# Fenced robot cell with a heavy handling arm

**Who needs it, and why**
- Brake-disc plants, and the integrators who equip them. Discs are lifted by hand from pallet boxes to a machining line.
- They order on yearly framework contracts and repair cells with their own fitters.

**What it does**
- One robot arm takes discs from four pallet boxes, turns them over and sets them on a pallet conveyor.
- Trucks change the boxes from outside the fence.

**Targets**
- Volume: 2,000 a year
- Payload: 210 kg, gripper included, centred up to 240 mm ahead of the tool face and 270 mm aside
- Reach: 2,700 mm to the wrist centre, all round the base
- Every disc in every box within reach
- Every axis: at least 100°/s
- Repeatability: ±0.1 mm
- Arm alone: at most 1,200 kg, for plant hoists
- Fenced floor: at most 6.0 × 5.5 m; fence at least 1.8 m high
- IP65 against iron dust and coolant mist; up to 40 °C
- No routine greasing
- Any motor changed without parting an arm joint
- Works cost of the arm without controller: at most €32,000

**Must fit**
- Tools to ISO 9409-1-125, eleven M10
- Corrugated tool hose, 52 mm outside
- Boxes 1,200 × 1,000 × 740 mm on feet, each with eight 330 mm discs of 14 kg
- Conveyor top 450 mm above the floor
- 400 V three-phase; concrete floor

**Supplied by others**
- Gripper, fence infill and light curtains

## Design

**1. What the stretched load asks of each axis**

The payload's centre can lie √(455² + 270²) = 529 mm from the wrist centre, because the tool face is 215 mm ahead of it. The payload weighs 2,060 N. The arm's own share is estimated from piece masses.

| Axis | Worst holding torque | Continuous / peak |
|---|---|---|
| A6 | 2,060 × 0.27 = 560 Nm | 800 / 1,300 |
| A5 | 2,060 × 0.529 = 1,090 Nm, plus a little wrist weight | 1,300 / 2,800 |
| A4 | the same 1,090 Nm with the wrist bent | 1,350 / 3,000 |
| A3 | 2,060 × 1.73 = 3.6 kNm, plus about 1.2 | 4.9 / 9.5 kNm |
| A2 | 2,060 × 2.88 = 5.9 kNm, plus about 5.5 | 5.7 / 12.5 kNm |

A1 carries no gravity torque. Its inertia is about 210 × 3.23² + 1,300 = 3,500 kg m², so 12 kNm reaches 123°/s in about 0.6 s.

**2. Six axes on the floor**

A four-axis palletiser is cheaper but can't turn a disc over. An arm hung from a portal could, but the portal would span the whole cell and its columns would compete with the truck openings. I choose a six-axis arm on the floor. The shoulder is 350 mm out, the link arm 1,154 long and the forearm 1,200 long with a 41 mm drop. A2 leans forward to 5° above level, so the wrist centre reaches 350 + 1,154 × cos 5° + 1,200.7 = 2,700 mm. A link arm of an even 1,150 would fall 4 mm short.

A 300 mm pedestal puts the shoulder 975 mm above the floor, 230 above the box rims.

**3. A2 needs help, not a bigger motor**

Alone, A2 would hold about 11.4 kNm, twice what its motor gives continuously. A larger motor and reducer would add mass and a third motor size. Instead, a hydropneumatic cylinder pulls on the link arm. At an estimated 230 bar, with the link arm at its lowest, it gives 23 MPa × 1,206 mm² × 0.197 m = 5.5 kNm. About 5.9 kNm remains, slightly above the continuous rating, which takes off a fifth for gear losses. The brake holds 43 × 265 = 11.4 kNm at rest. That is no margin if the cylinder loses its pressure. This need is missed: the shared motor needs a stronger brake, but the present one already gives A3's smaller reducer 43 × 250 = 10.8 kNm in a stop. That is above its 9.5 peak, which allows only 9,500 / 250 = 38 Nm at the motor. The brake's torque and its room in the motor have to be worked out together with what that reducer bears in an emergency stop. The same goes for the wrist's 13 Nm brakes, which give A5 3.1 and A6 2.0 kNm against peaks of 2.8 and 1.3.

The cylinder is rated at 350 bar, against an estimated 305 in a fast move on a hot day. Its eyes turn on PTFE-lined bushes that need no grease.

**4. Wrist motors behind the elbow**

Three 11 kg motors at the wrist would load A3 by 33 × 9.81 × 1.2 = 390 Nm, more than its margin. Behind the elbow they balance the forearm instead. The price is three concentric shafts and two pairs of mitre gears for A6 and one for A5. Turning A4 also turns the A5 and A6 drives, and the controller must cancel that.

The spur meshes lie ahead of the cycloidal reducers, which divide their play. Total ratios are 220, 239 and 154.

**5. Two motor sizes for six axes**

The cost aim settles this: A1 to A3 share a 27 Nm motor, A4 to A6 an 8 Nm one. Plants then stock two spares. The slowest axis, A3, turns at 112°/s with its motor at 112 / 6 × 250 = 4,670 rpm, below its 5,300 limit.

**6. Iron where stiffness counts, aluminium where weight hangs**

Base, carousel, link arm and neck are ductile iron: stiff, and cheap to cast. Forearm and fork are A356 aluminium, as their weight hangs on A2 and A3. All-iron would load A3 past its rating; all-aluminium would need deeper sections for the same stiffness.

The link arm stands on one side, so each reducer's main bearings are also the joint's bearings and no second cheek is needed. At its 258 mm waist the static bending stress is about 6.7 kNm / 0.6 million mm³ = 11 MPa, so stiffness sets the section.

**7. A full turn, with cables through the middle**

The A1 motor sits off centre and drives a hollow reducer through 24 and 100 teeth. Cables rise through a 70 mm bore. A fixed stop would leave a blind sector, so a buffer drags a loose pin along a slot, to 85 mm past its middle, and stops A1 at 186° either way.

The harness runs inside the link arm. The tool hose passes a spring retractor with 385 mm of travel. Its holder clamps round the tool flange and leaves the tool face free.

**8. Boxes in pairs, trucks outside**

Two boxes stand on each of two sides. A welded locator sets the end box of each pair along the row; the other box, and the depth of both, have no stop. They enter under a rail whose underside is 1,127 mm up; the boxes reach 745. This gives trucks straight access, but it puts the outermost disc 3,180 mm from A1.

**Making, at 2,000 a year**

- Large housings: sand cast, mostly with 1.5° draft and 3 mm stock on machined faces. Permanent dies this large would be hard to repay.
- Pedestal: cut and rolled plate, welded, then faced.
- Spur gears: 16MnCr5, turned, broached, hobbed and case-hardened; flanks ground afterwards.
- Concentric shafts in the forearm: 42CrMo4, turned and splined, with run-out grooves for the hob; hardened where seals run.
- Boxes and locators: laser-cut sheet, folded.
- Fence: sawn slotted extrusion.
- Bought: motors, reducers, mitre gears, bearings, seals, friction shim, cylinder, accumulators, conveyor and cabinets.

**Assembly and service**

1. Fit the A1 reducer, wheel and cable tube under the carousel, then the base. Bolt them to the pedestal.
2. Add the connector box, A1 motor, A2 reducer, link arm, A2 motor and counterbalance.
3. Build the forearm aside with its shafts, its motors and the A3 and A4 reducers, then screw it to the link arm.
4. Add the neck, fork, friction shim, A5 reducer, cartridges, A6 reducer and tool flange.
5. Fit hose box and harness, fill with oil, and zero each axis with a gauge and notch.
6. Put up the cell.

Motors come out on their own screws. The A4 pinion slides back through the A5 wheel's teeth, which have the same pitch and centre distance. Prop the axis first, as its brake leaves with the motor, and drain the A2 reducer for its motor, or the rear gear case for a wrist motor.

**Check against the brief**

- Payload: A2 can hold it at full stretch, by estimate. Standing still takes at most 5,900 / 265 = 22 of the motor's 27 Nm, as gear friction helps. A steady lift there takes 5,900 / (265 × 0.8) = 28 Nm, slightly too much to keep up, but it lasts only seconds. Peak torque and brake cover moves and stops while the cylinder keeps its pressure, but the brake has no margin without it; motor heating is to be tested. A3 has only about 2 per cent in hand on an estimated weight, so it isn't shown to hold: the forearm's and wrist's masses must be worked out before release.
- Reach: met by the arm, at 2,700 mm. A1 turns ±185°, but inside this cell the fence keeps the stretched arm from going all round. A fence can't hold this arm, so the controller stops it short with safety-rated limits. They are set on site, with room for the arm's measured stopping distance, before the cell runs.
- Every disc: missed with a straight gripper. The farthest needs at least 480 mm of sideways reach. Both pairs of boxes must stand nearer to A1 instead, and the truck openings must move in with them so that forks still reach, in places to be worked out against each other and the conveyor.
- Speed: the gearing allows 112°/s or more; to be tested under load.
- Repeatability and IP65: to be tested.
- Arm mass: estimated at 1,068 kg; to be weighed.
- Floor: met, 5,320 × 4,850 mm over post feet and the cabinet that closes one corner. Fence: met, 2,020 mm, and 1,960 at that cabinet.
- Temperature: cylinder pressure to be tested against its bursting disc.
- Greasing: none planned; bush life to be tested.
- Motor change: met.
- Tool, hose, conveyor and supply interfaces: met, with eleven M10 on 125 mm, a 52 mm hose, tracks 450 mm up and 400 V motors. The boxes fit, but are not fully located. This stays open: the bays need stops for the second box and for depth, or the buyer must say that the gripper can find the discs.
- Concrete floor: twelve M20 anchors hold the pedestal; their pull has to be worked out for the site's slab.
- Cost: not costed; the arm has to be priced against the €32,000 first. Shared motors, iron castings and the counterbalance serve it.

Other weak spots:

- On bare faces, the A5 carrier's nine M10 screws would hold about 9 × 43 kN × 0.15 × 0.048 m = 2.8 kNm by friction, equal to the peak, with the dowel as the only reserve. A slip could let the load swing down, so a diamond-coated friction shim, 0.1 mm thick, lies between neck and carrier. Reckoned at a cautious friction of 0.3, the joint holds 5.6 kNm, twice the peak. For that the shim's faces must stay clean and dry, so flange sealant goes only round the reducer's spigot. The joint also keeps the neck's oil in, so its tightness with the shim is to be tested.
- The M8 heads press hard on the aluminium reducer cap: about 26 kN / 69 mm² = 380 MPa, above its yield. They need hardened washers in wider counterbores; settling is to be tested.
- With the hose fitted, A5 bends up only about 96° before the holder meets the A4 reducer, by estimate. The controller then limits A5 to 90° either way.
- A full-speed crash ruins the buffers, which are then replaced. At A1 it would also break the stop: 3,500 × 2.15² / 2 = 8 kJ over the buffer's 14 mm wall means 580 kN, or 820 MPa in the stop pin's 30 mm neck. The end stops need a longer, energy-absorbing travel.
- The cell must not run before infill, light curtains and gripper are fitted.

The model that follows doesn't have the stronger brake, the longer end stops, the cap's washers or the new places for boxes and truck openings yet. I won't release it without them and the arm's limits.

design.py (build123d, millimetres) builds the pieces and their assembly, and ends with product, the parts list, where each made piece names the folder of its shop programs. Its other words: bodies: what moves as one, the first standing still; joins: how the copies of a body hold; joints: a tree, each at 0 in the pose drawn; stops: copies that meet at the end of a range; loops: pins that close a linkage; couples: gears, screws, belts and cables; followers: pushed along until they touch; springs: their two ends; cables: drawn only; order: each copy with the way it comes from, and how far; show: about six seconds of the product at work; stands: false if it is held, hung or bolted down; mounted: what a wall, door or bench holds; pushed: stays until it is moved on; yearly: how many are made in a year; spec: the ratings, loads, sizes and flows of such a product; drives: what moves each axis; tools: tool points with their payload; tolerances: datums, sizes and fits that matter, by piece. Part 1 of 6:

FILE: design.py
"""Six-axis heavy handling arm, 210 kg at 2700 mm, on its pedestal in a fenced cell with four bins and a pallet conveyor.

The arm's sizes are given in its own frame: X forward, Y to its left, Z up from the mounting face.
"""
import math
from bisect import bisect
from collections import namedtuple
from functools import cache
from itertools import accumulate

from build123d import *


FRONT, REAR, LEFT, RIGHT, UP, DOWN = (1, 0, 0), (-1, 0, 0), (0, 1, 0), (0, -1, 0), (0, 0, 1), (0, 0, -1)
QUARTERS = [(1, 1), (-1, 1), (-1, -1), (1, -1)]
STANDING = (Align.CENTER, Align.CENTER, Align.MIN)

Seat = namedtuple("Seat", "name places d height inner lead", defaults=(0, 0))  # a round face or bore, open above its floor
Flat = namedtuple("Flat", "name places length width height")  # a face that is milled across
Groove = namedtuple("Groove", "name places d width outside", defaults=(False,))  # an undercut below each place
Holes = namedtuple("Holes", "name places d depth thread pitch reamed", defaults=(0, 0, False))
Slot = namedtuple("Slot", "name places width length height")  # round about each place, and open along its x
Turned = namedtuple("Turned", "start outside inside", defaults=((),))  # steps of (diameter, where it ends)
Teeth = namedtuple("Teeth", "module count start end")
Flange = namedtuple("Flange", "edge heights holes", defaults=((),))  # a wall folded up from an edge; x runs along it from its middle
Tray = namedtuple("Tray", "corners flanges holes")  # a hole is a list of circles (x, y, radius), which it wraps
Plug = namedtuple("Plug", "thread nut height rise outlet length")
Motor = namedtuple("Motor", "square length flange pilot pcd screw shaft spline splined end_screw stator journal o_ring kilograms plug")
Gauge = namedtuple("Gauge", "d pitch reach gap flats height")
Dowels = namedtuple("Dowels", "d length angles")
Mitre = namedtuple("Mitre", "teeth face front back hub spline")
Circlip = namedtuple("Circlip", "groove thickness width lug")
Reducer = namedtuple("Reducer", "length case carrier lip spigot bore crank sun land out_pcd out_angles out_screw out_thread case_pcd case_angles case_screw o_ring port out_pins case_pins gauge input_bearings",
                     defaults=((), ()))  # port, gauge: height, diameter and angle of its oil plugs and of its zeroing cartridge


def on(x, y, z, way):
    """A place whose z points the given way."""
    return Plane((x, y, z), x_dir=LEFT if way[0] else FRONT, z_dir=way).location


def polar(radius, angle):
    return radius * math.cos(math.radians(angle)), radius * math.sin(math.radians(angle))


def evenly(count, first=0):
    return [first + 360 * k / count for k in range(count)]


def groups(count, step):
    """Three groups of screws, one in each post of a reducer's carrier."""
    return [middle + step * (k - (count - 1) / 2) for middle in evenly(3) for k in range(count)]


def ring(place, pcd, angles):
    return [place * Pos(*polar(pcd / 2, angle)) for angle in angles]


def lifted(places, height):
    return [place * Pos(0, 0, height) for place in places]


def mirrored(points):
    return [(side * a, b) for a, b in points for side in (1, -1)]


def radial(height, d, angle):
    """A place on a cylinder about z, which looks outward."""
    return Rot(0, 0, angle) * on(d / 2, 0, height, FRONT)


# ---- Axes
PEDESTAL_HEIGHT = 300
SHOULDER_X, SHOULDER_Z = 350, 675
LINK_LENGTH = 1154
FOREARM_DROP, FOREARM_LENGTH = 41, 1200
FLANGE_X, TOOL_FLANGE_T = 215, 16  # from the wrist centre
LINK_FACE = -200  # Y of the link arm's two mounting faces

# ---- Shop sizes
DRAFT, LEAST_DRAFT, STOCK, LEAD = 1.5, 1.05, 3, 0.5
PITCH = {3: 0.5, 4: 0.7, 5: 0.8, 6: 1, 8: 1.25, 10: 1.5, 12: 1.75, 16: 2, 20: 2.5, 24: 3}
CLEAR = {3: 3.4, 4: 4.5, 5: 5.5, 6: 6.6, 8: 9, 10: 11, 12: 13.5, 16: 17.5, 24: 25}
HEAD = {3: 5.5, 4: 7, 5: 8.5, 6: 10, 8: 13, 10: 16, 12: 18, 16: 24}  # ISO 4762
KEY = {3: 2.5, 4: 3, 5: 4, 6: 5, 8: 6, 10: 8, 12: 10, 16: 14}
# Each tooth is thinned by its play: 0.06 a mesh leaves 0.05 mm at the tool for A1, and half a minute of arc for A6
# The spur gears' flanks are ground to grade 5 on a gear grinder after hardening; the programs stop at the hobbed flank
PRESSURE_ANGLE, BACKLASH, SPLINE_PLAY = 20, 0.03, 0.01
RING_GRIP, K5, GLUE_GAP, LIP_SQUEEZE = 0.01, 0.01, 0.06, 0.11  # interference of a bearing's outer and inner ring, a bonded seat's play, and the share that a seal's lip gives
SEAL_GRIP = 0.08  # a shaft seal's rubber rim is this much larger than its seat
PILOT_PLAY, WIDE_PLAY = 0.12, 0.2  # clearance of milled pilots, up to 250 across and over
CORD, RING_GROOVE = 2.5, (3.3, 2)  # O-rings are squeezed by a fifth; flat joints without one get flange sealant (at the friction shim only round the spigot, as its faces stay dry), and every screw thread locker
PLUG_D, PLUG_PITCH, PLUG_COLLAR = 18, 1.5, 23  # DIN 908
OIL_PORT_D, OIL_PORT_PITCH, OIL_PORT_PLUG = 10, 1, 8  # DIN 906
# Zeroing: each axis has a cartridge whose pin, pushed out by the gauge, finds a notch in the part that moves past it
ARM_GAUGE, WRIST_GAUGE, GAUGE_STUD = Gauge(10, 1, 75, 2, 17, 22), Gauge(8, 0.75, 42, 1, 12, 8), 10
NOTCH_PIN, NOTCH_PIN_HOLE, NOTCH_DEPTH, NOTCH_ANGLE = Turned(0, [(10.03, 85)]), 10, 3.5, 60
LARGE_DOWEL, SMALL_DOWEL = (10, 30), (6, 16)  # diamond pins: a reducer's pilot centres it, and its dowel only keeps it from turning
DOWEL_GRIP, DOWEL_SLIP = 0.01, 0.02  # a dowel is m6 and is pressed into a reamed hole; a reducer's hole is this much over the nominal size, and slides onto it
DIAMOND_PLAY, DIAMOND_LAND, DIAMOND_WIDTH = 0.05, 0.15, 0.6  # a diamond pin's play in its hole; its lands and its width as shares of the hole
PIN_POSITION = 0.1  # the holes for a pair of pins lie within zones this wide
GEAR_SEAT, KEY_SINK, KEY_PROUD, KEYWAY_TOP, END_SCREW = 14, 3, 0.4, 9.3, (5, 12, 18)  # DIN 6885 keys; a screw and washer clamp each gear to its shoulder, and shut its key in
PARALLEL_KEY_B = 5  # width
PARALLEL_KEY_H = 5  # height
PARALLEL_KEY_L = 12  # length over the round ends
PARALLEL_KEY_CHAMFER = 0.3  # chamfer of the long edges
# Taper roller bearing 30203
TAPER_BORE = 17  # bore
TAPER_OD = 40  # outside diameter
TAPER_T = 13.25  # width in all, back to back
TAPER_B = 12  # width of the inner ring
TAPER_CW = 11  # width of the outer ring
TAPER_RI = 1  # inner ring: corner radius at the back, smallest
TAPER_RO = 1.0  # outer ring: corner radius at the back, smallest
TAPER_ROLLER = 5.4  # roller diameter, middle
TAPER_N = 14  # rollers
TAPER_ANGLE = 13.134  # outer raceway from the axis
TAPER_LEAN = 11.054  # roller axis from the shaft's axis
TAPER_APEX = -66.056  # height where the cones meet
TAPER_S = 74.325  # from there to the roller's middle
SMALL_SHIM, LARGE_SHIM = (14, 20, 0.5), (35, 45, 1.5)  # DIN 988, picked at assembly to set each mitre gear's mesh
EARTH_SCREW, LUG_T, LUG_BARREL = (6, 12), 1.5, (10.5, 0, 16)  # on bare metal
BUFFER_SCREW, BUFFER_SLEEVE, BUFFER_SOCKET = 16, (36, 64, 31), 8  # end stops are sleeves on steel cores, which stand in bored sockets that take the blow
BUFFER_CORE = Turned(-BUFFER_SOCKET, [(BUFFER_SLEEVE[0] - 0.04, BUFFER_SLEEVE[2]), (42, 36)], [(CLEAR[BUFFER_SCREW], 20), (26, 36)])
PIN_CAP, PIN_SCREW = Turned(0, [(64, 8)], [(CLEAR[12], 8)]), 12
SHEET_T, BEND_R, RELIEF, CLINCH_HOLE, STANDOFF_HOLE = 3, 4, 2, 6.4, 4.2
B6004, B6007, B6010, B6201, B6208, B6903, B61820 = (20, 42, 12), (35, 62, 14), (50, 80, 16), (12, 32, 10), (40, 80, 18), (17, 30, 7), (100, 125, 13)
B30203, B32004, HK1816 = (TAPER_BORE, TAPER_OD, TAPER_T), (20, 42, 15), (18.03, 24, 16)
CLIP_35, CLIP_50, BORE_CLIP, INNER_CLIP = Circlip(33, 1.5, 3.9, 5.6), Circlip(47, 2, 5.1, 6.9), Circlip(83.5, 2.5, 7, 8.5), Circlip(31.4, 1.2, 3, 4.8)
SEALING_RING = (18.2, 22, 1.5)  # DIN 7603


def tapped(name, places, d, thread, pitch=0):
    pitch = pitch or PITCH[d]
    return Holes(name, places, d, thread + 2 * pitch, thread, pitch)


def dowel_holes(face, pcd, pins, way=1, over=0):
    """way is -1 on a face that looks against its reducer's z; each place's x points away from the axis."""
    return Holes("Dowel holes", [face * Rot(0, 0, way * angle) * Pos(pcd / 2, 0) for angle in pins.angles], pins.d + over, pins.length / 2 + 2, reamed=True)


def gauge_thread(gauge, place, depth):
    return Holes("Gauge thread", [place], gauge.d, depth, GAUGE_STUD + 3, gauge.pitch)


def notch_pin_hole(pad, out):
    """The hole for a notch pin that stands out of its pad so far."""
    return Holes("Notch pin hole", [pad], NOTCH_PIN_HOLE, NOTCH_PIN.outside[0][1] - out, reamed=True)


def buffer_seats(places, thread):
    floors = lifted(places, -BUFFER_SOCKET)
    return Seat("Buffer sockets", floors, BUFFER_SLEEVE[0], BUFFER_SOCKET, lead=LEAD), tapped("Buffer threads", floors, BUFFER_SCREW, thread)


def earth_thread(place):
    return tapped("Earth thread", [place], EARTH_SCREW[0], EARTH_SCREW[1] + 1)


def keyseat(end, way):
    """Where a key lies in a shaft that ends at z = end; way is 1 if that end looks up."""
    return Plane((GEAR_SEAT / 2 - KEY_SINK, 0, end - way * (PARALLEL_KEY_L - PARALLEL_KEY_B / 2 - KEY_PROUD)), x_dir=(0, 0, way), z_dir=FRONT).location


def keyed(*ends):
    return [Slot("Keyseat", [keyseat(*end) for end in ends], PARALLEL_KEY_B, PARALLEL_KEY_L + 1, KEY_SINK + 1),
            tapped("End threads", [on(0, 0, end, (0, 0, way)) for end, way in ends], END_SCREW[0], END_SCREW[1] + 1)]


def bores(d, points):
    return [[(x, y, d / 2)] for x, y in points]


def rectangle(x, y, radius):
    """The corner circles of a rounded rectangle."""
    return [(x[u > 0] - u * radius, y[v > 0] - v * radius, radius) for u, v in QUARTERS]


def meshing(driver, follower, toward, turn=0):
    """How far a gear is turned so that it meshes with one that lies away from the direction toward."""
    return (toward + 180 + 180 / follower.count - (turn - toward) * driver.count / follower.count) % (360 / follower.count)


# ---- Servomotors, each with brake, resolver, winding thermistor and shaft seal
MAIN_PLUG, WRIST_PLUG, SIGNAL_PLUG = Plug(36, 46, 48, 30, 32, 62), Plug(20, 26, 30, 20, 22, 42), Plug(15, 21, 26, 18, 16, 36)  # sizes M40, M23 and M17
MAIN_MOTOR = Motor(square=180, length=215, flange=16, pilot=130, pcd=200, screw=12, shaft=58, spline=30, splined=32, end_screw=10, stator=156, journal=40, o_ring=135, kilograms=25, plug=MAIN_PLUG)
WRIST_MOTOR = Motor(square=126, length=215, flange=12, pilot=95, pcd=140, screw=8, shaft=37, spline=17, splined=26, end_screw=6, stator=108, journal=25, o_ring=100, kilograms=11, plug=WRIST_PLUG)
MOTOR_ANGLES = evenly(4, 45)
MOTOR_SPIGOT, MOTOR_CAP, MOTOR_SEAMS = 4, 23, (-30, -125, -170)
MOTOR_FRONT, MOTOR_REAR, MOTOR_PACK, MOTOR_BRAKE = -26, (-172, -152), (-134, -44), (-206, -176)
MOTOR_SEAL_RIM, MOTOR_SEAL_WIDTH = 6, 7  # in the spigot, with its lip to the oil
TIE_SCREWS, TIE_HEAD = [(u * 30, v * 54) for u, v in QUARTERS], (7, 4)  # through the wrist motors' end shields
SOCKET_HEIGHT, SOCKET_GAP, SOCKET_Z = 8, 44, -190  # the first socket is for power, the second for the resolver
MAIN_SOCKETS = [on(MAIN_MOTOR.square / 2, side * SOCKET_GAP / 2, SOCKET_Z, FRONT) * Rot(0, 0, 90) for side in (1, -1)]
WRIST_SOCKETS = [on(0, side * SOCKET_GAP / 2, -WRIST_MOTOR.length - MOTOR_CAP, DOWN) for side in (-1, 1)]

# ---- Cycloidal reducers: z runs inward from the output face
A1_REDUCER = Reducer(136, Turned(12, [(410, 40), (486, 120), (410, 126)]), 350, (380, 10), (160, 5), 80, 118, 60, 100, 290, groups(4, 15), 16, 32, 452, evenly(18, 10), 16, 415, (56, 420, 100),
                     Dowels(*LARGE_DOWEL, [38]), Dowels(*LARGE_DOWEL, [0]), (90, 640, 150))
A2_REDUCER = Reducer(122, Turned(10, [(362, 50), (430, 90), (340, 122)]), 290, (310, 8), (120, 5), 0, 82, 32, 44, 215, groups(4, 15), 16, 0, 398, evenly(24, 7.5), 12, 350, (70, 430, 90),
                     Dowels(*LARGE_DOWEL, [38]), Dowels(*LARGE_DOWEL, [0]))
A3_REDUCER = Reducer(106, Turned(8, [(290, 40), (344, 65), (270, 106)]), 226, (240, 6), (120, 5), 0, 68, 24, 32, 170, groups(4, 18), 16, 29, 318, evenly(16, 11.25), 12, 280, (52, 344, 90),
                     Dowels(*LARGE_DOWEL, [42]), Dowels(*LARGE_DOWEL, [0]))
A4_REDUCER = Reducer(118, Turned(32, [(240, 70), (189.96, 118)]), 150, (192, 30), (80, 3.3), 70, 56, 32, 58, 164, evenly(12), 10, 23, 216, evenly(12, 15), 10, 192, (55, 240, 90),
                     Dowels(*SMALL_DOWEL, [15]), Dowels(*SMALL_DOWEL, [39]), (96, 244, 99))
A5_REDUCER = Reducer(70, Turned(6, [(164, 48), (216, 64), (164, 70)]), 124, (128, 4), (72, 5), 38, 43, 22, 40, 96, groups(3, 21), 10, 0, 192, evenly(12, 15), 8, 170, (56, 216, 90),
                     Dowels(*LARGE_DOWEL, [40]), Dowels(*SMALL_DOWEL, [30]), (57, 216, 180), (B6007, (-5, 45.1)))
A6_REDUCER = Reducer(58, Turned(4, [(160, 14), (204, 39), (148, 58)]), 112, (130, 3), (40, 7), 0, 37, 16, 22, 98, evenly(12, 15)[1:], 8, 15, 180, evenly(12, 15), 8, 155, (26, 204, 90),
                     Dowels(*SMALL_DOWEL, [-15]), Dowels(*SMALL_DOWEL, [30]), (47, 204, 0), (B32004, (3.5, 34.3)))
A1_RATIO, A2_RATIO, A3_RATIO, A4_RATIO, A5_RATIO, A6_RATIO = 61, 265, 250, 113, 123, 96
HOLD_FLANGE = 0.84  # where the carrier ends, as a share of a reducer's length
CRANK_ANGLES, ECCENTRIC, POST_ANGLE = evenly(3, 60), 1, 31
INPUT_RELIEF = 1  # in the carrier, beside each input bearing
SEAL_END, FRONT_BEARING, DISCS, REAR_BEARING = 0.08, (0.1, 0.3), ((0.33, 0.49), (0.51, 0.67)), (0.7, 0.92)  # shares of the way from the case's front to the carrier's end
SCALLOP_D, SCALLOP_TOP, A4_COUNTERBORE = 44, 78, 11
A1_INPUT, A1_INPUT_TEETH = Turned(76, [(108, 83.3), (99.9, 114.1), (120, 133), (112, 144), (108.2, 168), (100.02, 187)], [(84, 187)]), Teeth(2, 52, 144, 168)
A2_INPUT, A2_INPUT_SOCKET = Turned(68, [(52, 74.3), (43.9, 102.1), (64, 119), (44, 148)], [(0, 115), (28.3, 148)]), Teeth(1, MAIN_MOTOR.spline, 115, 148)
A3_INPUT, A3_INPUT_SOCKET = Turned(58, [(40, 64.6), (31.9, 89.1), (48, 104), (32, 106)], [(0, 83.5), (15.3, 106)]), Teeth(1, 17, 83.5, 106)
A4_INPUT, A4_INPUT_SOCKET = Turned(73, [(66, 78.8), (57.9, 99.1), (64, 115), (58, 166)], [(52, 80), (42, 143), (45.3, 166)]), Teeth(1, 47, 143, 166)
A5_INPUT, A5_INPUT_TEETH = Turned(-33, [(34, -31.6), (33, -30), (34.2, -5), (B6007[0], 59.1), (44, 69)]), Teeth(1, 32, -33, -5)
A6_INPUT = Turned(3.5, [(B32004[0], 49.3), (32, 57), (19, 67), (GEAR_SEAT + K5, 82.5)])
A6_INPUT_KEYED = keyed((A6_INPUT.outside[-1][1], 1))
# An anvil pin backs the A6 input through the carrier's floor while the mitre gear is pressed on; a port plug with thread sealant then shuts the oil in
A6_CARRIER_FLOOR = A6_REDUCER.spigot[1] + A6_INPUT.start - INPUT_RELIEF
A6_ANVIL_PORT = tapped("Anvil port", [on(0, 0, -A6_REDUCER.spigot[1], DOWN)], OIL_PORT_D, A6_CARRIER_FLOOR, OIL_PORT_PITCH)

# ---- Pedestal
FLOOR_PLATE_D, FLOOR_PLATE_HOLE, FLOOR_PLATE_T = 1280, 440, 20
ANCHOR_D, ANCHOR_PCD, ANCHOR_ANGLES = 22, 1100, evenly(12, 15)  # for the site's M20 bonded anchors: outside the drum, where the floor is drilled through the plate and a socket fits
DRUM_D, DRUM_T, DRUM_GAP = 980, 15, 0.1
TOP_PLATE_D, TOP_PLATE_HOLE, TOP_PLATE_T, TOP_PLATE_PAD = 970, 660, 40, 38  # the pads are faced after welding
DRUM_HEIGHT = PEDESTAL_HEIGHT - FLOOR_PLATE_T - TOP_PLATE_PAD

# ---- Base
FOOT_EDGE = 414.2  # the front edge is milled where the gate was
FOOT_HALF, FOOT_CORNER, FOOT_UNDER, FOOT_TOP, PAD_FROM = 415, 250, 10, 26, 222
BASE_BOLTS = [(u * x, v * y) for u, v in QUARTERS for x, y in ((355, 255), (255, 355))]
BASE_PINS, BASE_PIN_D, BASE_PIN_GRIP = [(305, 305), (-305, -305)], 20, 0.06
FOOT_PADS, FOOT_PAD_D = [(u * 305, v * 305) for u, v in QUARTERS], 290
TOP_PLATE_MACHINING = [
    Holes("Clamping holes", ring(Pos(0, 0, TOP_PLATE_T), 780, evenly(4)), 11, TOP_PLATE_T + 2),
    Seat("Foot pads", [Pos(x, y, TOP_PLATE_PAD) for x, y in FOOT_PADS], FOOT_PAD_D, STOCK),
    tapped("Base threads", [Pos(x, y, TOP_PLATE_PAD) for x, y in BASE_BOLTS], 24, TOP_PLATE_PAD + 6),
    Holes("Pin holes", [Pos(x, y, TOP_PLATE_PAD) for x, y in BASE_PINS], BASE_PIN_D, 26, reamed=True),
]
BASE_TOP, BASE_CEILING = 228, 194
BASE_CONE = [(0, FOOT_UNDER), (362, FOOT_UNDER), (356, 32), (300, 110), (240, 185), (203, 200), (200, BASE_TOP + STOCK), (0, BASE_TOP + STOCK)]
BASE_ROOM = [(0, -50), (336, -50), (338, FOOT_UNDER), (336, 26), (285, 100), (228, 171), (185, BASE_CEILING - 2), (77, BASE_CEILING - 2), (76, 270), (0, 270)]
BASE_WINDOW = [(266, -58, 14), (298, -66, 14), (298, 66, 14), (266, 58, 14)]
BASE_BACK, BASE_BACK_HALF, BASE_BACK_TOP, BASE_WALL = -375, 110, 205, 17
BASE_PORT_HALF, BASE_PORT_TOP = 52, 160
BASE_REAR = on(BASE_BACK, 0, FOOT_UNDER, REAR) * Rot(DRAFT, 0, 0) * Rot(0, 0, 180)  # y runs up the drafted wall
TOOLING_HOLES = Holes("Clamping holes", [on(*point, FOOT_TOP + 2, UP) for a, b in mirrored([(390, 150), (390, -150)]) for point in ((a, b), (b, a))], 11, 20)
TOWER_SIZE, TOWER_X, TOWER_SCREW_Y = (40, 200, 80), -347, (-78, 0, 78)  # a bar on a pad, so that the base lies flat for milling
TOWER_TOP = BASE_TOP + TOWER_SIZE[2]
BOX_SCREWS = mirrored([(72, 70), (72, 160)])
A1_FACE, BASE_EARTH = on(0, 0, BASE_TOP, UP), on(-105, 40, BASE_CEILING, DOWN)
BASE_DOWEL = dowel_holes(A1_FACE, A1_REDUCER.out_pcd, A1_REDUCER.out_pins)
BASE_MACHINING = [
    *[Seat("Foot pad", [on(x, y, 0, DOWN)], FOOT_PAD_D, STOCK + 1) for x, y in FOOT_PADS],
    Seat("Carrier screw spot faces", ring(on(0, 0, BASE_CEILING, DOWN), A1_REDUCER.out_pcd, A1_REDUCER.out_angles), 30, 4),
    Seat("Earth spot face", [BASE_EARTH], 30, 4),
    earth_thread(BASE_EARTH),
    Holes("Pin holes", [on(x, y, 0, DOWN) for x, y in BASE_PINS], BASE_PIN_D, FOOT_TOP + 5, reamed=True),
    Seat("Reducer face", [A1_FACE], 412, STOCK + 1),
    Seat("Reducer pilot", [on(0, 0, BASE_TOP - 7, UP)], A1_REDUCER.spigot[0] + PILOT_PLAY, 7, lead=1),
    Flat("Stop block seat", [on(TOWER_X, 0, BASE_TOP, UP) * Rot(0, 0, 90)], 220, 56, STOCK + 1),
    Seat("Bolt spot faces", [on(x, y, FOOT_TOP, UP) for x, y in BASE_BOLTS], 52, 4),
    Holes("Bolt holes", [on(x, y, FOOT_TOP, UP) for x, y in BASE_BOLTS], CLEAR[24], FOOT_TOP + 2),
    Holes("Carrier screw holes", ring(A1_FACE, A1_REDUCER.out_pcd, A1_REDUCER.out_angles), CLEAR[16], BASE_TOP - BASE_CEILING + 2),
    BASE_DOWEL,
    tapped("Stop plate threads", [on(TOWER_X, y, BASE_TOP, UP) for y in TOWER_SCREW_Y], 16, 25),
    tapped("Connector box threads", [BASE_REAR * Pos(*point) for point in BOX_SCREWS], 8, 16),
    TOOLING_HOLES,
]

# ---- A1 stop: a buffer on the reducer's case drags a pin to the end of its slot, so that A1 stops at 186 degrees either way
STOP_PLATE_T, STOP_PIN_X, STOP_TRAIL, STOP_NECK, SLOT_PLAY = 20, -291, 85, 30, 0.4
STOP_PLATE_TOP = TOWER_TOP + STOP_PLATE_T
STOP_PLATE = rectangle((TOWER_X - TOWER_SIZE[0] / 2, -254), (-120, 120), 20)
A1_GAUGE, GAUGE_EAR = A1_FACE * radial(*A1_REDUCER.gauge), rectangle((250, A1_REDUCER.gauge[1] / 2), (-15, 55), 5)  # the ear is drawn along the cartridge
STOP_SLOT = [(STOP_PIN_X, side * (STOP_TRAIL - SLOT_PLAY), STOP_NECK / 2 + SLOT_PLAY) for side in (-1, 1)]
STOP_PIN = Turned(TOWER_TOP - 36, [(44, TOWER_TOP - 0.5), (STOP_NECK, STOP_PLATE_TOP + 0.1)])
STOP_PIN_HOLES = [tapped("Cap thread", [Pos(0, 0, STOP_PIN.outside[-1][1])], PIN_SCREW, 21)]
A1_CASE_UNDER = BASE_TOP + A1_REDUCER.case.outside[0][1]
STOP_BRACKET_T, A1_BUFFER_X = 25, 292
BRACKET_ANGLES = A1_REDUCER.case_angles[1::-1] + A1_REDUCER.case_angles[:-3:-1]  # it shares four of the case's screws
BRACKET_SCREWS = [polar(A1_REDUCER.case_pcd / 2, angle) for angle in BRACKET_ANGLES]
STOP_BRACKET = [(A1_BUFFER_X, 0, BUFFER_SLEEVE[1] / 2), *((x, y, 15) for x, y in BRACKET_SCREWS)]
STOP_BLOCK_HOLES = [Holes("Screw holes", [on(TOWER_X, y, TOWER_TOP, UP) for y in TOWER_SCREW_Y], CLEAR[16], TOWER_SIZE[2] + 1)]
STOP_PLATE_HOLES = [
    Holes("Fixing holes", lifted(STOP_BLOCK_HOLES[0].places, STOP_PLATE_T), CLEAR[16], STOP_PLATE_T + 1),
    gauge_thread(ARM_GAUGE, A1_GAUGE, ARM_GAUGE.reach),
]
STOP_BRACKET_HOLES = [
    Holes("Fixing holes", [Pos(x, y, STOP_BRACKET_T) for x, y in BRACKET_SCREWS], CLEAR[16], STOP_BRACKET_T + 1),
    *buffer_seats([Pos(A1_BUFFER_X, 0, STOP_BRACKET_T)], STOP_BRACKET_T - BUFFER_SOCKET + 4),
]

# ---- Connector box behind the base; its folded corners are caulked
BOX_HALF, BOX_BOTTOM, BOX_TOP, BOX_DEPTHS = 144, 46, 284, (205, 138)
BOX_SLOPE = math.degrees(math.atan2(BOX_DEPTHS[0] - BOX_DEPTHS[1], BOX_TOP - BOX_BOTTOM))
BOARD_SIZE, BOARD_HOLES, BOARD_Y, STANDOFF = (160, 80, 1.6), [(x, y) for x in (-74, 0, 74) for y in (-34, 34)], 228, 8
RESOLVER_PLUGS, DATA_PLUG, SERVICE_PLUG = [(24 * k - 60, -23) for k in range(6)], (55, 27), (-50, 27)
BOX_MIDDLE = (BOX_BOTTOM + BOX_TOP) / 2
BOX_STANDOFFS = [(x, BOARD_Y + y) for x, y in BOARD_HOLES]
LID_HALF, LID_LENGTH, LID_WALL = BOX_HALF + SHEET_T, 250, 34
LID_SCREWS, LID_SCREW_DROP, LID_GAP = (-85, 85), 22, 4.3
LID = Pos(0, BOX_MIDDLE, sum(BOX_DEPTHS) / 2) * Rot(180 - BOX_SLOPE, 0, 0) * Pos(0, 0, -SHEET_T - LID_GAP)  # z runs into the box
BOX_NUTS = [(LID * Pos(0, y, LID_SCREW_DROP)).position for y in LID_SCREWS]
CONNECTOR_BOX = Tray(
    [(-BOX_HALF, BOX_BOTTOM), (BOX_HALF, BOX_BOTTOM), (BOX_HALF, BOX_TOP), (-BOX_HALF, BOX_TOP)],
    [Flange(1, BOX_DEPTHS, bores(CLINCH_HOLE, [(p.Y - BOX_MIDDLE, p.Z) for p in BOX_NUTS])), Flange(3, BOX_DEPTHS[::-1], bores(CLINCH_HOLE, [(BOX_MIDDLE - p.Y, p.Z) for p in BOX_NUTS])),
     Flange(2, (BOX_DEPTHS[1] + 0.4,) * 2), Flange(0, (BOX_DEPTHS[0] - 0.4,) * 2)],
    [rectangle((-BASE_PORT_HALF, BASE_PORT_HALF), (BOX_BOTTOM + 16, BASE_PORT_TOP - FOOT_UNDER), 12), *bores(CLEAR[8], BOX_SCREWS), *bores(STANDOFF_HOLE, BOX_STANDOFFS)])
GASKET_HALF, GASKET_WIDTH, GASKET_T = (LID_HALF - 4.5, LID_LENGTH / 2), 12, 6  # the box's rim squeezes it by 28 per cent
ENTRY_X, ENTRY_Y, ENTRY_T = (-86, 86), (56, 174), 10
POWER_AT, POWER_SIZE, POWER_SCREWS = (0, 50), (130, 58, 29), [(u * 55, v * 18) for u, v in QUARTERS]
DATA_AT, DATA_D, AIR_AT, AIR_D, EARTH_AT = (60, -70), 25, (-60, -70), 20, (0, -70)
BOX_LID = Tray(
    [(u * LID_HALF, v * LID_LENGTH / 2) for u, v in QUARTERS],
    [Flange(edge, (LID_WALL, LID_WALL), bores(CLEAR[5], [(y, LID_SCREW_DROP) for y in LID_SCREWS])) for edge in (1, 3)],
    [rectangle((POWER_AT[0] - 45, POWER_AT[0] + 45), (POWER_AT[1] - 18, POWER_AT[1] + 18), 3), *bores(CLEAR[4], [(POWER_AT[0] + x, POWER_AT[1] + y) for x, y in POWER_SCREWS]),
     *bores(DATA_D + 0.5, [DATA_AT]), *bores(AIR_D + 0.5, [AIR_AT]), *bores(CLEAR[8], [EARTH_AT])])

# ---- A1 drive
A1_PINION_TEETH, A1_WHEEL_TEETH = Teeth(2.5, 24, 371, 397), Teeth(2.5, 100, 372, 396)
A1_MOTOR_ANGLE, A1_MOTOR_Z = 160, 445
A1_MOTOR_XY = polar(A1_WHEEL_TEETH.module * (A1_PINION_TEETH.count + A1_WHEEL_TEETH.count) / 2, A1_MOTOR_ANGLE)
A1_MOTOR = on(*A1_MOTOR_XY, A1_MOTOR_Z, DOWN) * Rot(0, 0, 180 - A1_MOTOR_ANGLE)
A1_PINION_TURN = meshing(A1_WHEEL_TEETH, A1_PINION_TEETH, A1_MOTOR_ANGLE)
A1_PINION_SPLINE, A1_WHEEL_SPLINE = Teeth(1, MAIN_MOTOR.spline, 386, 419), Teeth(2, 52, 372, 396)
A1_PINION = Turned(371, [(65, 397), (48, 419)], [(40, 386), (28.3, 419)])
A1_WHEEL = Turned(372, [(255, 396)], [(100.6, 396)])
A1_BEARING_Z, A1_SEAL_Z, CAROUSEL_FLOOR = 402, 418, 428
A1_SPACER = Turned(A1_WHEEL_TEETH.end, [(108, A1_BEARING_Z)], [(100.1, A1_BEARING_Z)])
CABLE_TUBE = Turned(BASE_TOP - 9, [(90, BASE_TOP - 5), (80.08, BASE_TOP + 44), (78, CAROUSEL_FLOOR + 12)], [(70, CAROUSEL_FLOOR + 12)])  # above its seat it passes freely through the carrier's bore

# ---- Carousel; a row is X, bottom, top, left (negative), right, fullness (right, left), parting
CAROUSEL_FOOT, CHEEK_Y, CAROUSEL_WALL = BASE_TOP + 120, -110, 16
CAROUSEL_ROWS = [(-340, 458, 640, -165, 80, (5, 3), 0), (-290, 420, 655, -196, 96, (5, 3), 0), (-210, 385, 672, -218, 104, (5, 3.2), 0), (-100, 368, 690, -226, 104, (5, 3.2), 0),
                 (30, 366, 730, -220, 104, (5, 3), 0), (130, 368, 795, -202, 104, (5, 2.8), 0), (240, 380, 845, -178, 104, (5, 2.6), 0), (330, 404, 860, -150, 102, (5, 2.5), 0),
                 (410, 446, 840, -112, 96, (5, 2.5), 0), (490, 510, 790, -70, 85, (5, 2.5), 0)]
CAROUSEL_ENDS = dict(start=(38, "dome"), end=(30, "flat"), at=Plane.XZ)
SKIRT = [(245, 388), (228, 422), (175, 452), (80, 472)]
SHOULDER_DOME = [(218, 0), (213, 55), (195, 112), (165, 152), (140, 166)]  # radius, Y
SHOULDER_ROOM = [(202, 0), (197, 52), (180, 105), (154, 140), (134, 151)]
BOWL_D, BOWL_FLOOR, BOWL_PORT_D = 300, -45, 248
PIVOT_X, PIVOT_Z, PIVOT_FACE, PIN_D, PIN_PRESS, PIN_PLAY = -448, 603, -262, 50, 0.08, 0.04
CHEEK = [(-235, 405, 14), (120, 440, 14), (130, 785, 14), (30, 722, 14), (-100, 682, 14), (-300, 655, 14), (-470, 660, 14), (-506, 610, 14), (-490, 560, 14), (-310, 442, 14)]
TAIL_LUG = [(-413, 484, 18), (-352, 440, 18), (-358, 473, 38)]
MOTOR_WELL = [(*A1_MOTOR_XY, 137), (-205, 0, 84), (20, 0, 86), (-10, 45, 104)]
TAIL_ROOM = [(-295, 472, 14), (-280, 620, 14), (-462, 626, 14), (-472, 585, 14)]
TAIL_WELL, TAIL_WELL_FLOOR, TAIL_LEFT, WELL_TOP = [(-350, 0, 38), (-338, -50, 30), (-200, -50, 30), (-200, 6, 34)], 525, 60, 810
A2_BUFFER_R, A2_BUFFER_ANGLES, A2_BUFFER_Y = 246, (-4.4, -168.6), -152
A2_BUFFERS = [on(SHOULDER_X + x, A2_BUFFER_Y, SHOULDER_Z + z, RIGHT) for x, z in (polar(A2_BUFFER_R, a) for a in A2_BUFFER_ANGLES)]
BUFFER_BOSSES = [(place.position.X, place.position.Z, BUFFER_SLEEVE[1] / 2) for place in A2_BUFFERS]
FRONT_LUG = [(540, 634, 14), BUFFER_BOSSES[0], (598, 690, 24), (545, 755, 14)]
A2_GAUGE_R, A2_GAUGE_ANGLE, A2_GAUGE_Y, A2_ZEROED = 278, 140, -80, -30  # A2 is zeroed at this angle
A2_GAUGE_XZ = [centre + offset for centre, offset in zip((SHOULDER_X, SHOULDER_Z), polar(A2_GAUGE_R, A2_GAUGE_ANGLE))]
GAUGE_LUG, A2_GAUGE = [(*A2_GAUGE_XZ, 30), (160, 790, 24), (200, 835, 24)], on(A2_GAUGE_XZ[0], A2_GAUGE_Y, A2_GAUGE_XZ[1], LEFT)
SKIRT_RIB = [(140, 440, 8), (240, 416, 10), (318, 424, 10), (318, 450, 10)]  # from the skirt to the shoulder
TAIL_PAD = [(-464, 674, 8), (-464, 660, 8), (-428, 660, 8), (-428, 674, 8)]
WELL_CLAMP, CAROUSEL_EARTH = on(10, -85.8, 690, LEFT), on(45, CHEEK_Y + 1, 705, RIGHT)  # the clamp parts the harness's twist in A1 from its bending in A2
A2_CASE = on(SHOULDER_X, CHEEK_Y, SHOULDER_Z, RIGHT)
A2_ADAPTER, ADAPTER_PCD, ADAPTER_ANGLES = on(SHOULDER_X, BOWL_FLOOR, SHOULDER_Z, LEFT), 270, evenly(8, 22.5)
A1_PLUG = on(-5, 118, CAROUSEL_FLOOR, UP)
REAR_JUNCTION, JUNCTION_SCREW_GAP = on(-445, TAIL_LEFT - 2, 600, LEFT) * Rot(0, 0, 90), 64
CAROUSEL_DOWELS = [dowel_holes(on(0, 0, CAROUSEL_FOOT, DOWN), A1_REDUCER.case_pcd, A1_REDUCER.case_pins, -1), dowel_holes(A2_CASE, A2_REDUCER.case_pcd, A2_REDUCER.case_pins, -1)]
CAROUSEL_MACHINING = [
    Seat("A1 reducer face", [on(0, 0, CAROUSEL_FOOT, DOWN)], 500, 7),
    Seat("A1 reducer pilot", [on(0, 0, CAROUSEL_FOOT + 8, DOWN)], 410 + WIDE_PLAY, 8, lead=1),
    Seat("Centre boss", [on(0, 0, A1_BEARING_Z, DOWN)], 160, STOCK + 1),
    Seat("Centre bearing seat", [on(0, 0, A1_BEARING_Z + 13, DOWN)], 125 + GLUE_GAP, 13, lead=LEAD),
    Seat("Bearing relief", [on(0, 0, A1_SEAL_Z, DOWN)], 117, 3),
    Seat("Tube seal seat", [on(0, 0, CAROUSEL_FLOOR + 4, DOWN)], 100, CAROUSEL_FLOOR + 4 - A1_SEAL_Z, lead=LEAD),
    tapped("A1 case threads", ring(on(0, 0, CAROUSEL_FOOT, DOWN), A1_REDUCER.case_pcd, A1_REDUCER.case_angles), 16, 34),
    Seat("A1 motor face", [on(*A1_MOTOR_XY, A1_MOTOR_Z, UP)], 236, STOCK + 1),
    Seat("A1 motor pilot", [on(*A1_MOTOR_XY, A1_MOTOR_Z - 8, UP)], MAIN_MOTOR.pilot + PILOT_PLAY, 8, lead=1),
    Seat("Oil plug seat", [A1_PLUG], 30, 4),
    tapped("Oil plug thread", [A1_PLUG], PLUG_D, 36, PLUG_PITCH),
    tapped("A1 motor threads", ring(A1_MOTOR * Rot(180, 0, 0), MAIN_MOTOR.pcd, MOTOR_ANGLES), 12, 23),
    Seat("A2 reducer face", [A2_CASE], 438, 46),
    Seat("A2 reducer pilot", lifted([A2_CASE], -34), 340 + WIDE_PLAY, 34, lead=1),
    tapped("A2 case threads", ring(A2_CASE, A2_REDUCER.case_pcd, A2_REDUCER.case_angles), 12, 28),
    *CAROUSEL_DOWELS,
    Seat("Buffer and gauge pads", [*A2_BUFFERS, on(A2_GAUGE_XZ[0], A2_BUFFER_Y, A2_GAUGE_XZ[1], RIGHT)], BUFFER_SLEEVE[1] + 4, STOCK + 1),
    *buffer_seats(A2_BUFFERS, 31),
    gauge_thread(ARM_GAUGE, A2_GAUGE, ARM_GAUGE.reach),
    tapped("Harness clamp thread", [on(WELL_CLAMP.position.X, CHEEK_Y + 1, WELL_CLAMP.position.Z, RIGHT)], 10, 27),
    earth_thread(CAROUSEL_EARTH),
    Seat("Pivot face", [on(PIVOT_X, PIVOT_FACE, PIVOT_Z, RIGHT)], 120, STOCK + 1),
    Seat("Pivot pin bore", [on(PIVOT_X, PIVOT_FACE + 70, PIVOT_Z, RIGHT)], PIN_D, 70, lead=1),
    Seat("Motor flange face", [A2_ADAPTER], 292, STOCK + 1),
    Seat("Motor flange pilot", lifted([A2_ADAPTER], -32), BOWL_PORT_D, 32, lead=1),
    tapped("Motor flange threads", ring(A2_ADAPTER, ADAPTER_PCD, ADAPTER_ANGLES), 8, 18),
    Seat("Junction box pad", [REAR_JUNCTION], 130, STOCK + 1),
    tapped("Junction box threads", ring(REAR_JUNCTION, JUNCTION_SCREW_GAP, (0, 180)), 6, 13),
]
MOTOR_FLANGE = Turned(-6, [(BOWL_PORT_D - PILOT_PLAY, 0), (288, 20)], [(MAIN_MOTOR.pilot + 0.06, 20)])
A2_MOTOR = on(SHOULDER_X, BOWL_FLOOR + 20, SHOULDER_Z, RIGHT) * Rot(0, 0, 180)
MOTOR_FLANGE_HOLES = [
    Holes("Fixing holes", ring(Pos(0, 0, 20), ADAPTER_PCD, ADAPTER_ANGLES), CLEAR[8], 28),
    tapped("Motor threads", ring(Pos(0, 0, 20), MAIN_MOTOR.pcd, MOTOR_ANGLES), 12, 17),
]

# ---- Link arm, about A2; a row is Z, rear, front, outer Y, inner Y, fullness (inner, outer), parting
LINK_PARTING, LINK_WALL = -268, 14
LINK_ROWS = [(z, -half, half, outer, LINK_FACE - 4, (5, 4), LINK_PARTING) for z, half, outer in
             [(-204, 204, -384), (100, 202, -386), (210, 182, -386), (400, 151, -380), (600, 133, -372), (750, 129, -364), (930, 138, -352), (1064, 158, -342), (1322, 168, -334)]]
LINK_ENDS = dict(start=(204, "z"), end=(168, "z"), at=Plane((0, 0, 0), x_dir=UP, z_dir=LEFT))
ARCH = [(-215, -215, 14), (215, -215, 14), (215, -58, 14), (171, -44, 14), (160, -5, 14), (112, 42, 14), (55, 54, 14), (-10, 48, 14), (-60, 20, 14), (-215, -50, 14)]
SHOULDER_DISC_Y, ELBOW_DISC_Y = -246, -238
ROD_PIN_X, ROD_Y, ROD_BOSS_Y = -203, -290, -378
ROD_BOSS = [(ROD_PIN_X, 0, 57), (-140, 20, 24), (-150, 120, 40)]
ROD_SLOT, ROD_SLOT_HALF = [(-285, -85, 14), (-115, -85, 14), (-163, 20, 14), (-205, 88, 14), (-285, 88, 14)], 25
ELBOW_WINDOW = [(0, LINK_LENGTH, 124), (0, LINK_LENGTH - 98, 60)]
A2_DOG, A3_DOG, DOG_Y = (*polar(A2_BUFFER_R - 2, -69), 26), (0, LINK_LENGTH - 210, 22), -162  # they meet the buffers a degree or two past the ranges
NOTCH_LUG, A3_GAUGE_R, A3_GAUGE_Y, A3_ZEROED = (*polar(214, -44), 26), 180, -277, 20  # A3 is zeroed at this angle
A2_NOTCH_XZ = polar(A2_GAUGE_R, A2_GAUGE_ANGLE + A2_ZEROED)
A2_NOTCH = notch_pin_hole(on(A2_NOTCH_XZ[0], LINK_FACE, A2_NOTCH_XZ[1], LEFT), A2_GAUGE_Y - ARM_GAUGE.reach - ARM_GAUGE.gap - LINK_FACE)
A2_FACE, A3_FACE = on(0, LINK_FACE, 0, LEFT), on(0, LINK_FACE, LINK_LENGTH, LEFT)
A3_GAUGE, LINK_EARTH = on(0, A3_GAUGE_Y, LINK_LENGTH + A3_GAUGE_R, RIGHT), on(-50, SHOULDER_DISC_Y, 0, RIGHT)
LINK_DOWELS = [dowel_holes(face, unit.out_pcd, unit.out_pins) for face, unit in ((A2_FACE, A2_REDUCER), (A3_FACE, A3_REDUCER))]
LINK_CLAMPS = Holes("Clamping holes", [on(x, SHOULDER_DISC_Y, z, RIGHT) for x, z in (polar(180, angle) for angle in (-95, -115, -135))]
                    + [on(x, ELBOW_DISC_Y, LINK_LENGTH - 142, RIGHT) for x in (-25, 25)], 11, 46)
HARNESS_CLAMPS, CLAMP_RISE = [on(0, SHOULDER_DISC_Y, 36, RIGHT), on(0, ELBOW_DISC_Y, LINK_LENGTH - 136, RIGHT)], 62
ROD_PIN_SEAT, PIN_HEAD_D, PIN_HEAD_PCD, PIN_HEAD_ANGLES = on(ROD_PIN_X, ROD_BOSS_Y + 18, 0, RIGHT), 84, 68, evenly(3)
LINK_MACHINING = [
    Seat("A2 face", [A2_FACE], 334, STOCK + 1),
    Seat("A3 face", [A3_FACE], 266, STOCK + 1),
    Seat("Reducer pilots", lifted([A2_FACE, A3_FACE], -7), A2_REDUCER.spigot[0] + PILOT_PLAY, 7, lead=1),
    tapped("A2 carrier threads", ring(A2_FACE, A2_REDUCER.out_pcd, A2_REDUCER.out_angles), 16, 32),
    Holes("A3 carrier screw holes", ring(A3_FACE, A3_REDUCER.out_pcd, A3_REDUCER.out_angles), CLEAR[16], 42),
    *LINK_DOWELS,
    Seat("Notch pin pad", A2_NOTCH.places, 40, STOCK + 1),
    A2_NOTCH,
    Seat("Gauge pad", [A3_GAUGE], 23, STOCK + 1),
    gauge_thread(ARM_GAUGE, A3_GAUGE, ARM_GAUGE.reach),
    earth_thread(LINK_EARTH),
    Seat("A3 screw spot faces", ring(on(0, ELBOW_DISC_Y + 2, LINK_LENGTH, RIGHT), A3_REDUCER.out_pcd, A3_REDUCER.out_angles), 30, 4),
    Seat("Rod pin counterbore", [ROD_PIN_SEAT], PIN_HEAD_D + 2, 19),
    Seat("Outer pin bore", [on(ROD_PIN_X, ROD_Y - 20, 0, RIGHT)], PIN_D, ROD_Y - 20 - ROD_PIN_SEAT.position.Y, lead=1),
    Seat("Inner pin bore", [on(ROD_PIN_X, ROD_Y + 20, 0, LEFT)], PIN_D, LINK_FACE - ROD_Y - 22, lead=1),
    tapped("Rod pin threads", ring(ROD_PIN_SEAT, PIN_HEAD_PCD, PIN_HEAD_ANGLES), 6, 13),
    tapped("Harness clamp threads", HARNESS_CLAMPS, 10, 17),
    LINK_CLAMPS,
]

# ---- Counterbalance, about its pivot: x runs along the rod. Charged to 180 bar upright at 20 C, it rises to 230 bar (305 in a fast move when 25 K warmer) and gives A2 about 5.5 kNm when the arm is level
ROD_PIN_AT = (SHOULDER_X + ROD_PIN_X, SHOULDER_Z)
CYLINDER_SPAN = math.dist(ROD_PIN_AT, (PIVOT_X, PIVOT_Z))
CYLINDER_TILT = math.degrees(math.atan2(ROD_PIN_AT[1] - PIVOT_Z, ROD_PIN_AT[0] - PIVOT_X))
CYLINDER_BORE, ROD_D, PISTON, STROKE, EYE_WIDTH = 56, 40, (74, 100), (-3, 250), 44
BARREL = Turned(58, [(78, 88), (68, 268), (80, 280), (96, 296), (92, 340), (96, 356), (84, 368), (62, 400)], [(0, 71), (CYLINDER_BORE, 356), (ROD_D + 0.1, 400)])
MANIFOLD_X, MANIFOLD_SIZE, ACCUMULATOR_OFFSET = 305, (42, 270, 56), 101
REAR_EYE_D, ROD_EYE_D, BUSH = 128, 76, (PIN_D + 0.1, 58, 40)  # ISO 4379 bushes that need no grease; their bore is C10 as sold, and this once pressed in
ACCUMULATOR = [(14, 20), (36, 25), (57, 52), (64, 88), (57, 124), (36, 151), (14, 156)]  # radius, length from the manifold
PORT_D, PORT_DEPTH, GAUGE_Y = 18, 12, 66
OIL_WAY, OIL_WAY_Y, FITTING_D, ACCUMULATOR_SEAM = 8, 37, 12, (85, 91)  # the oil leaves at the very end of the bore, which the piston never covers
FITTINGS = [on(MANIFOLD_X - 2, -GAUGE_Y, MANIFOLD_SIZE[2] / 2, UP), on(MANIFOLD_X - 2, MANIFOLD_SIZE[1] / 2, 0, LEFT)]  # fill valve, bursting disc

BREATHER, BREATHER_D = on(PISTON[0] - 1, BARREL.outside[0][0] / 2, 0, LEFT), 8  # vents the room behind the piston
REAR_PIN = Turned(-70, [(PIN_D + PIN_PRESS, 0), (PIN_D - PIN_PLAY, 51)])
REAR_PIN_HOLES = [tapped("Cap thread", [Pos(0, 0, REAR_PIN.outside[-1][1])], PIN_SCREW, 21)]
ROD_PIN = Turned(-134, [(PIN_D - PIN_PLAY, 0), (PIN_HEAD_D, 10)])
ROD_PIN_HOLES = [Holes("Fixing holes", ring(Pos(0, 0, 10), PIN_HEAD_PCD, PIN_HEAD_ANGLES), CLEAR[6], 11), tapped("Puller thread", [Pos(0, 0, 10)], PIN_SCREW, 21)]

# ---- Forearm, about A3; a row is X, bottom, top, left (negative), right, fullness, parting
AXIS_Z, FOREARM_BACK, FOREARM_END, FOREARM_WALL, WRIST_D = -FOREARM_DROP, -180, 760, 12, 244
FOREARM_ROWS = [(-160, -205, 150, -126, 128, 4.5, 0), (0, -198, 164, -118, 128, 4.2, 0), (120, -187, 148, -120, 128, 3.6, 0), (240, -176, 118, -123, 127, 3, 0),
                (400, -166, 92, -124, 124, 2.4, 0), (560, -163, 82, -124, 124, 2.1, 0), (660, -162, 80, -122, 122, 2, 0), (745, -161, 79, -120, 120, 2, 0)]
FOREARM_RIB = [(222, -128, -58), (300, -123, -85), (400, -106, -117), (470, -78, -139), (505, -50, -145)]  # its crest runs out from the buffer pad to the underside
GEARCASE = [(-100, -170, 40), (0, -173, 40), (100, -170, 40), (100, 132, 40), (0, 135, 40), (-100, 132, 40)]  # Y, Z, radius
GEARCASE_END, BULKHEAD = -135, (-106, -72)
WRIST_SPUR = 2
A4_PINION_TEETH, A4_WHEEL_TEETH = Teeth(WRIST_SPUR, 36, -125, -109), Teeth(WRIST_SPUR, 70, -124, -110)
A5_PINION_TEETH, A5_WHEEL_TEETH = Teeth(WRIST_SPUR, 36, -159, -143), Teeth(WRIST_SPUR, 70, -158, -144)
A6_PINION_TEETH, A6_WHEEL_TEETH = Teeth(WRIST_SPUR, 28, -177, -162), Teeth(WRIST_SPUR, 55, -176, -162)
MOTOR_RISE = A6_PINION_TEETH.count + A6_WHEEL_TEETH.count
MOTOR_SPREAD = math.sqrt((A4_PINION_TEETH.count + A4_WHEEL_TEETH.count) ** 2 - MOTOR_RISE ** 2)
WRIST_MOTOR_YZ = [(MOTOR_SPREAD, AXIS_Z - MOTOR_RISE), (-MOTOR_SPREAD, AXIS_Z - MOTOR_RISE), (0, AXIS_Z + MOTOR_RISE)]  # A4, A5, A6
MOTOR_PLATE_T = 20
WRIST_MOTORS = [on(FOREARM_BACK - MOTOR_PLATE_T, y, z, FRONT) for y, z in WRIST_MOTOR_YZ]
GEAR_ROOM = [(*WRIST_MOTOR_YZ[1], 50), (*WRIST_MOTOR_YZ[0], 50), (0, AXIS_Z, 84), (46, 92, 36), (-46, 92, 36), (0, AXIS_Z, 84)]
PLATE_SCREWS, PLATE_PINS = mirrored([(108, 142), (112, 55), (122, -2), (62, -194)]), [(-78, 154), (0, -196)]
PLATE_PIN_GRIP, PLATE_PIN_TURN = 0.03, math.degrees(math.atan2(PLATE_PINS[0][1] - PLATE_PINS[1][1], PLATE_PINS[0][0] - PLATE_PINS[1][0]))  # the upper pin is the diamond
A3_CASE, A3_FLOOR, A3_WALL = on(0, LINK_FACE + 65, 0, RIGHT), -90, -76
GEAR_ROOM_SCREW, GEAR_ROOM_BOSS = ring(A3_CASE, A3_REDUCER.case_pcd, A3_REDUCER.case_angles)[9], 40  # a boss keeps this thread out of the wrist gears' oil
A3_MOTOR_Y = 120
A3_MOTOR = on(0, A3_MOTOR_Y, 0, RIGHT)
A3_BUFFER_Y = -157
A3_BUFFER_XZ = [polar(210, a) for a in (-9, 44)]
A3_BUFFERS = [on(x, A3_BUFFER_Y, z, RIGHT) for x, z in A3_BUFFER_XZ]
BEAM_X, BEAM_SEAT, BEAM_SCREW_Y = (-158, 212), 170, 50
ARM_JUNCTION = on(395, 128, -25, LEFT)
A3_NOTCH_XZ = polar(A3_GAUGE_R, 90 + A3_ZEROED)
A3_NOTCH = notch_pin_hole(on(A3_NOTCH_XZ[0], A3_CASE.position.Y, A3_NOTCH_XZ[1], RIGHT), A3_CASE.position.Y - A3_GAUGE_Y - ARM_GAUGE.reach - ARM_GAUGE.gap)
FOREARM_DOWEL = dowel_holes(A3_CASE, A3_REDUCER.case_pcd, A3_REDUCER.case_pins, -1)
TOP_CLAMP, FOREARM_EARTH = on(358, 0, 94, UP) * Rot(0, 0, -28), on(318, 0, 100, UP)
LEAD_CLAMPS, LEAD_BUNDLE, LEAD_RISE = [on(x, y, z, LEFT) * Rot(0, 0, 90) for x, y, z in ((150, 120, -135), (-157, 138, -150))], 27, 40  # they hold the wrist motors' leads
BULKHEAD_SEAL_X = -75
CASE_CORNERS = [on(FOREARM_BACK - 8, y, z, REAR) for y, z in ((122, 150), *mirrored([(122, -188)]))]
FOREARM_CLAMPS = [Holes("Datum bores", CASE_CORNERS, 16, 20, reamed=True), Holes("Clamping holes", CASE_CORNERS, 8, 58)]  # both ends are bored from these, which puts them in line
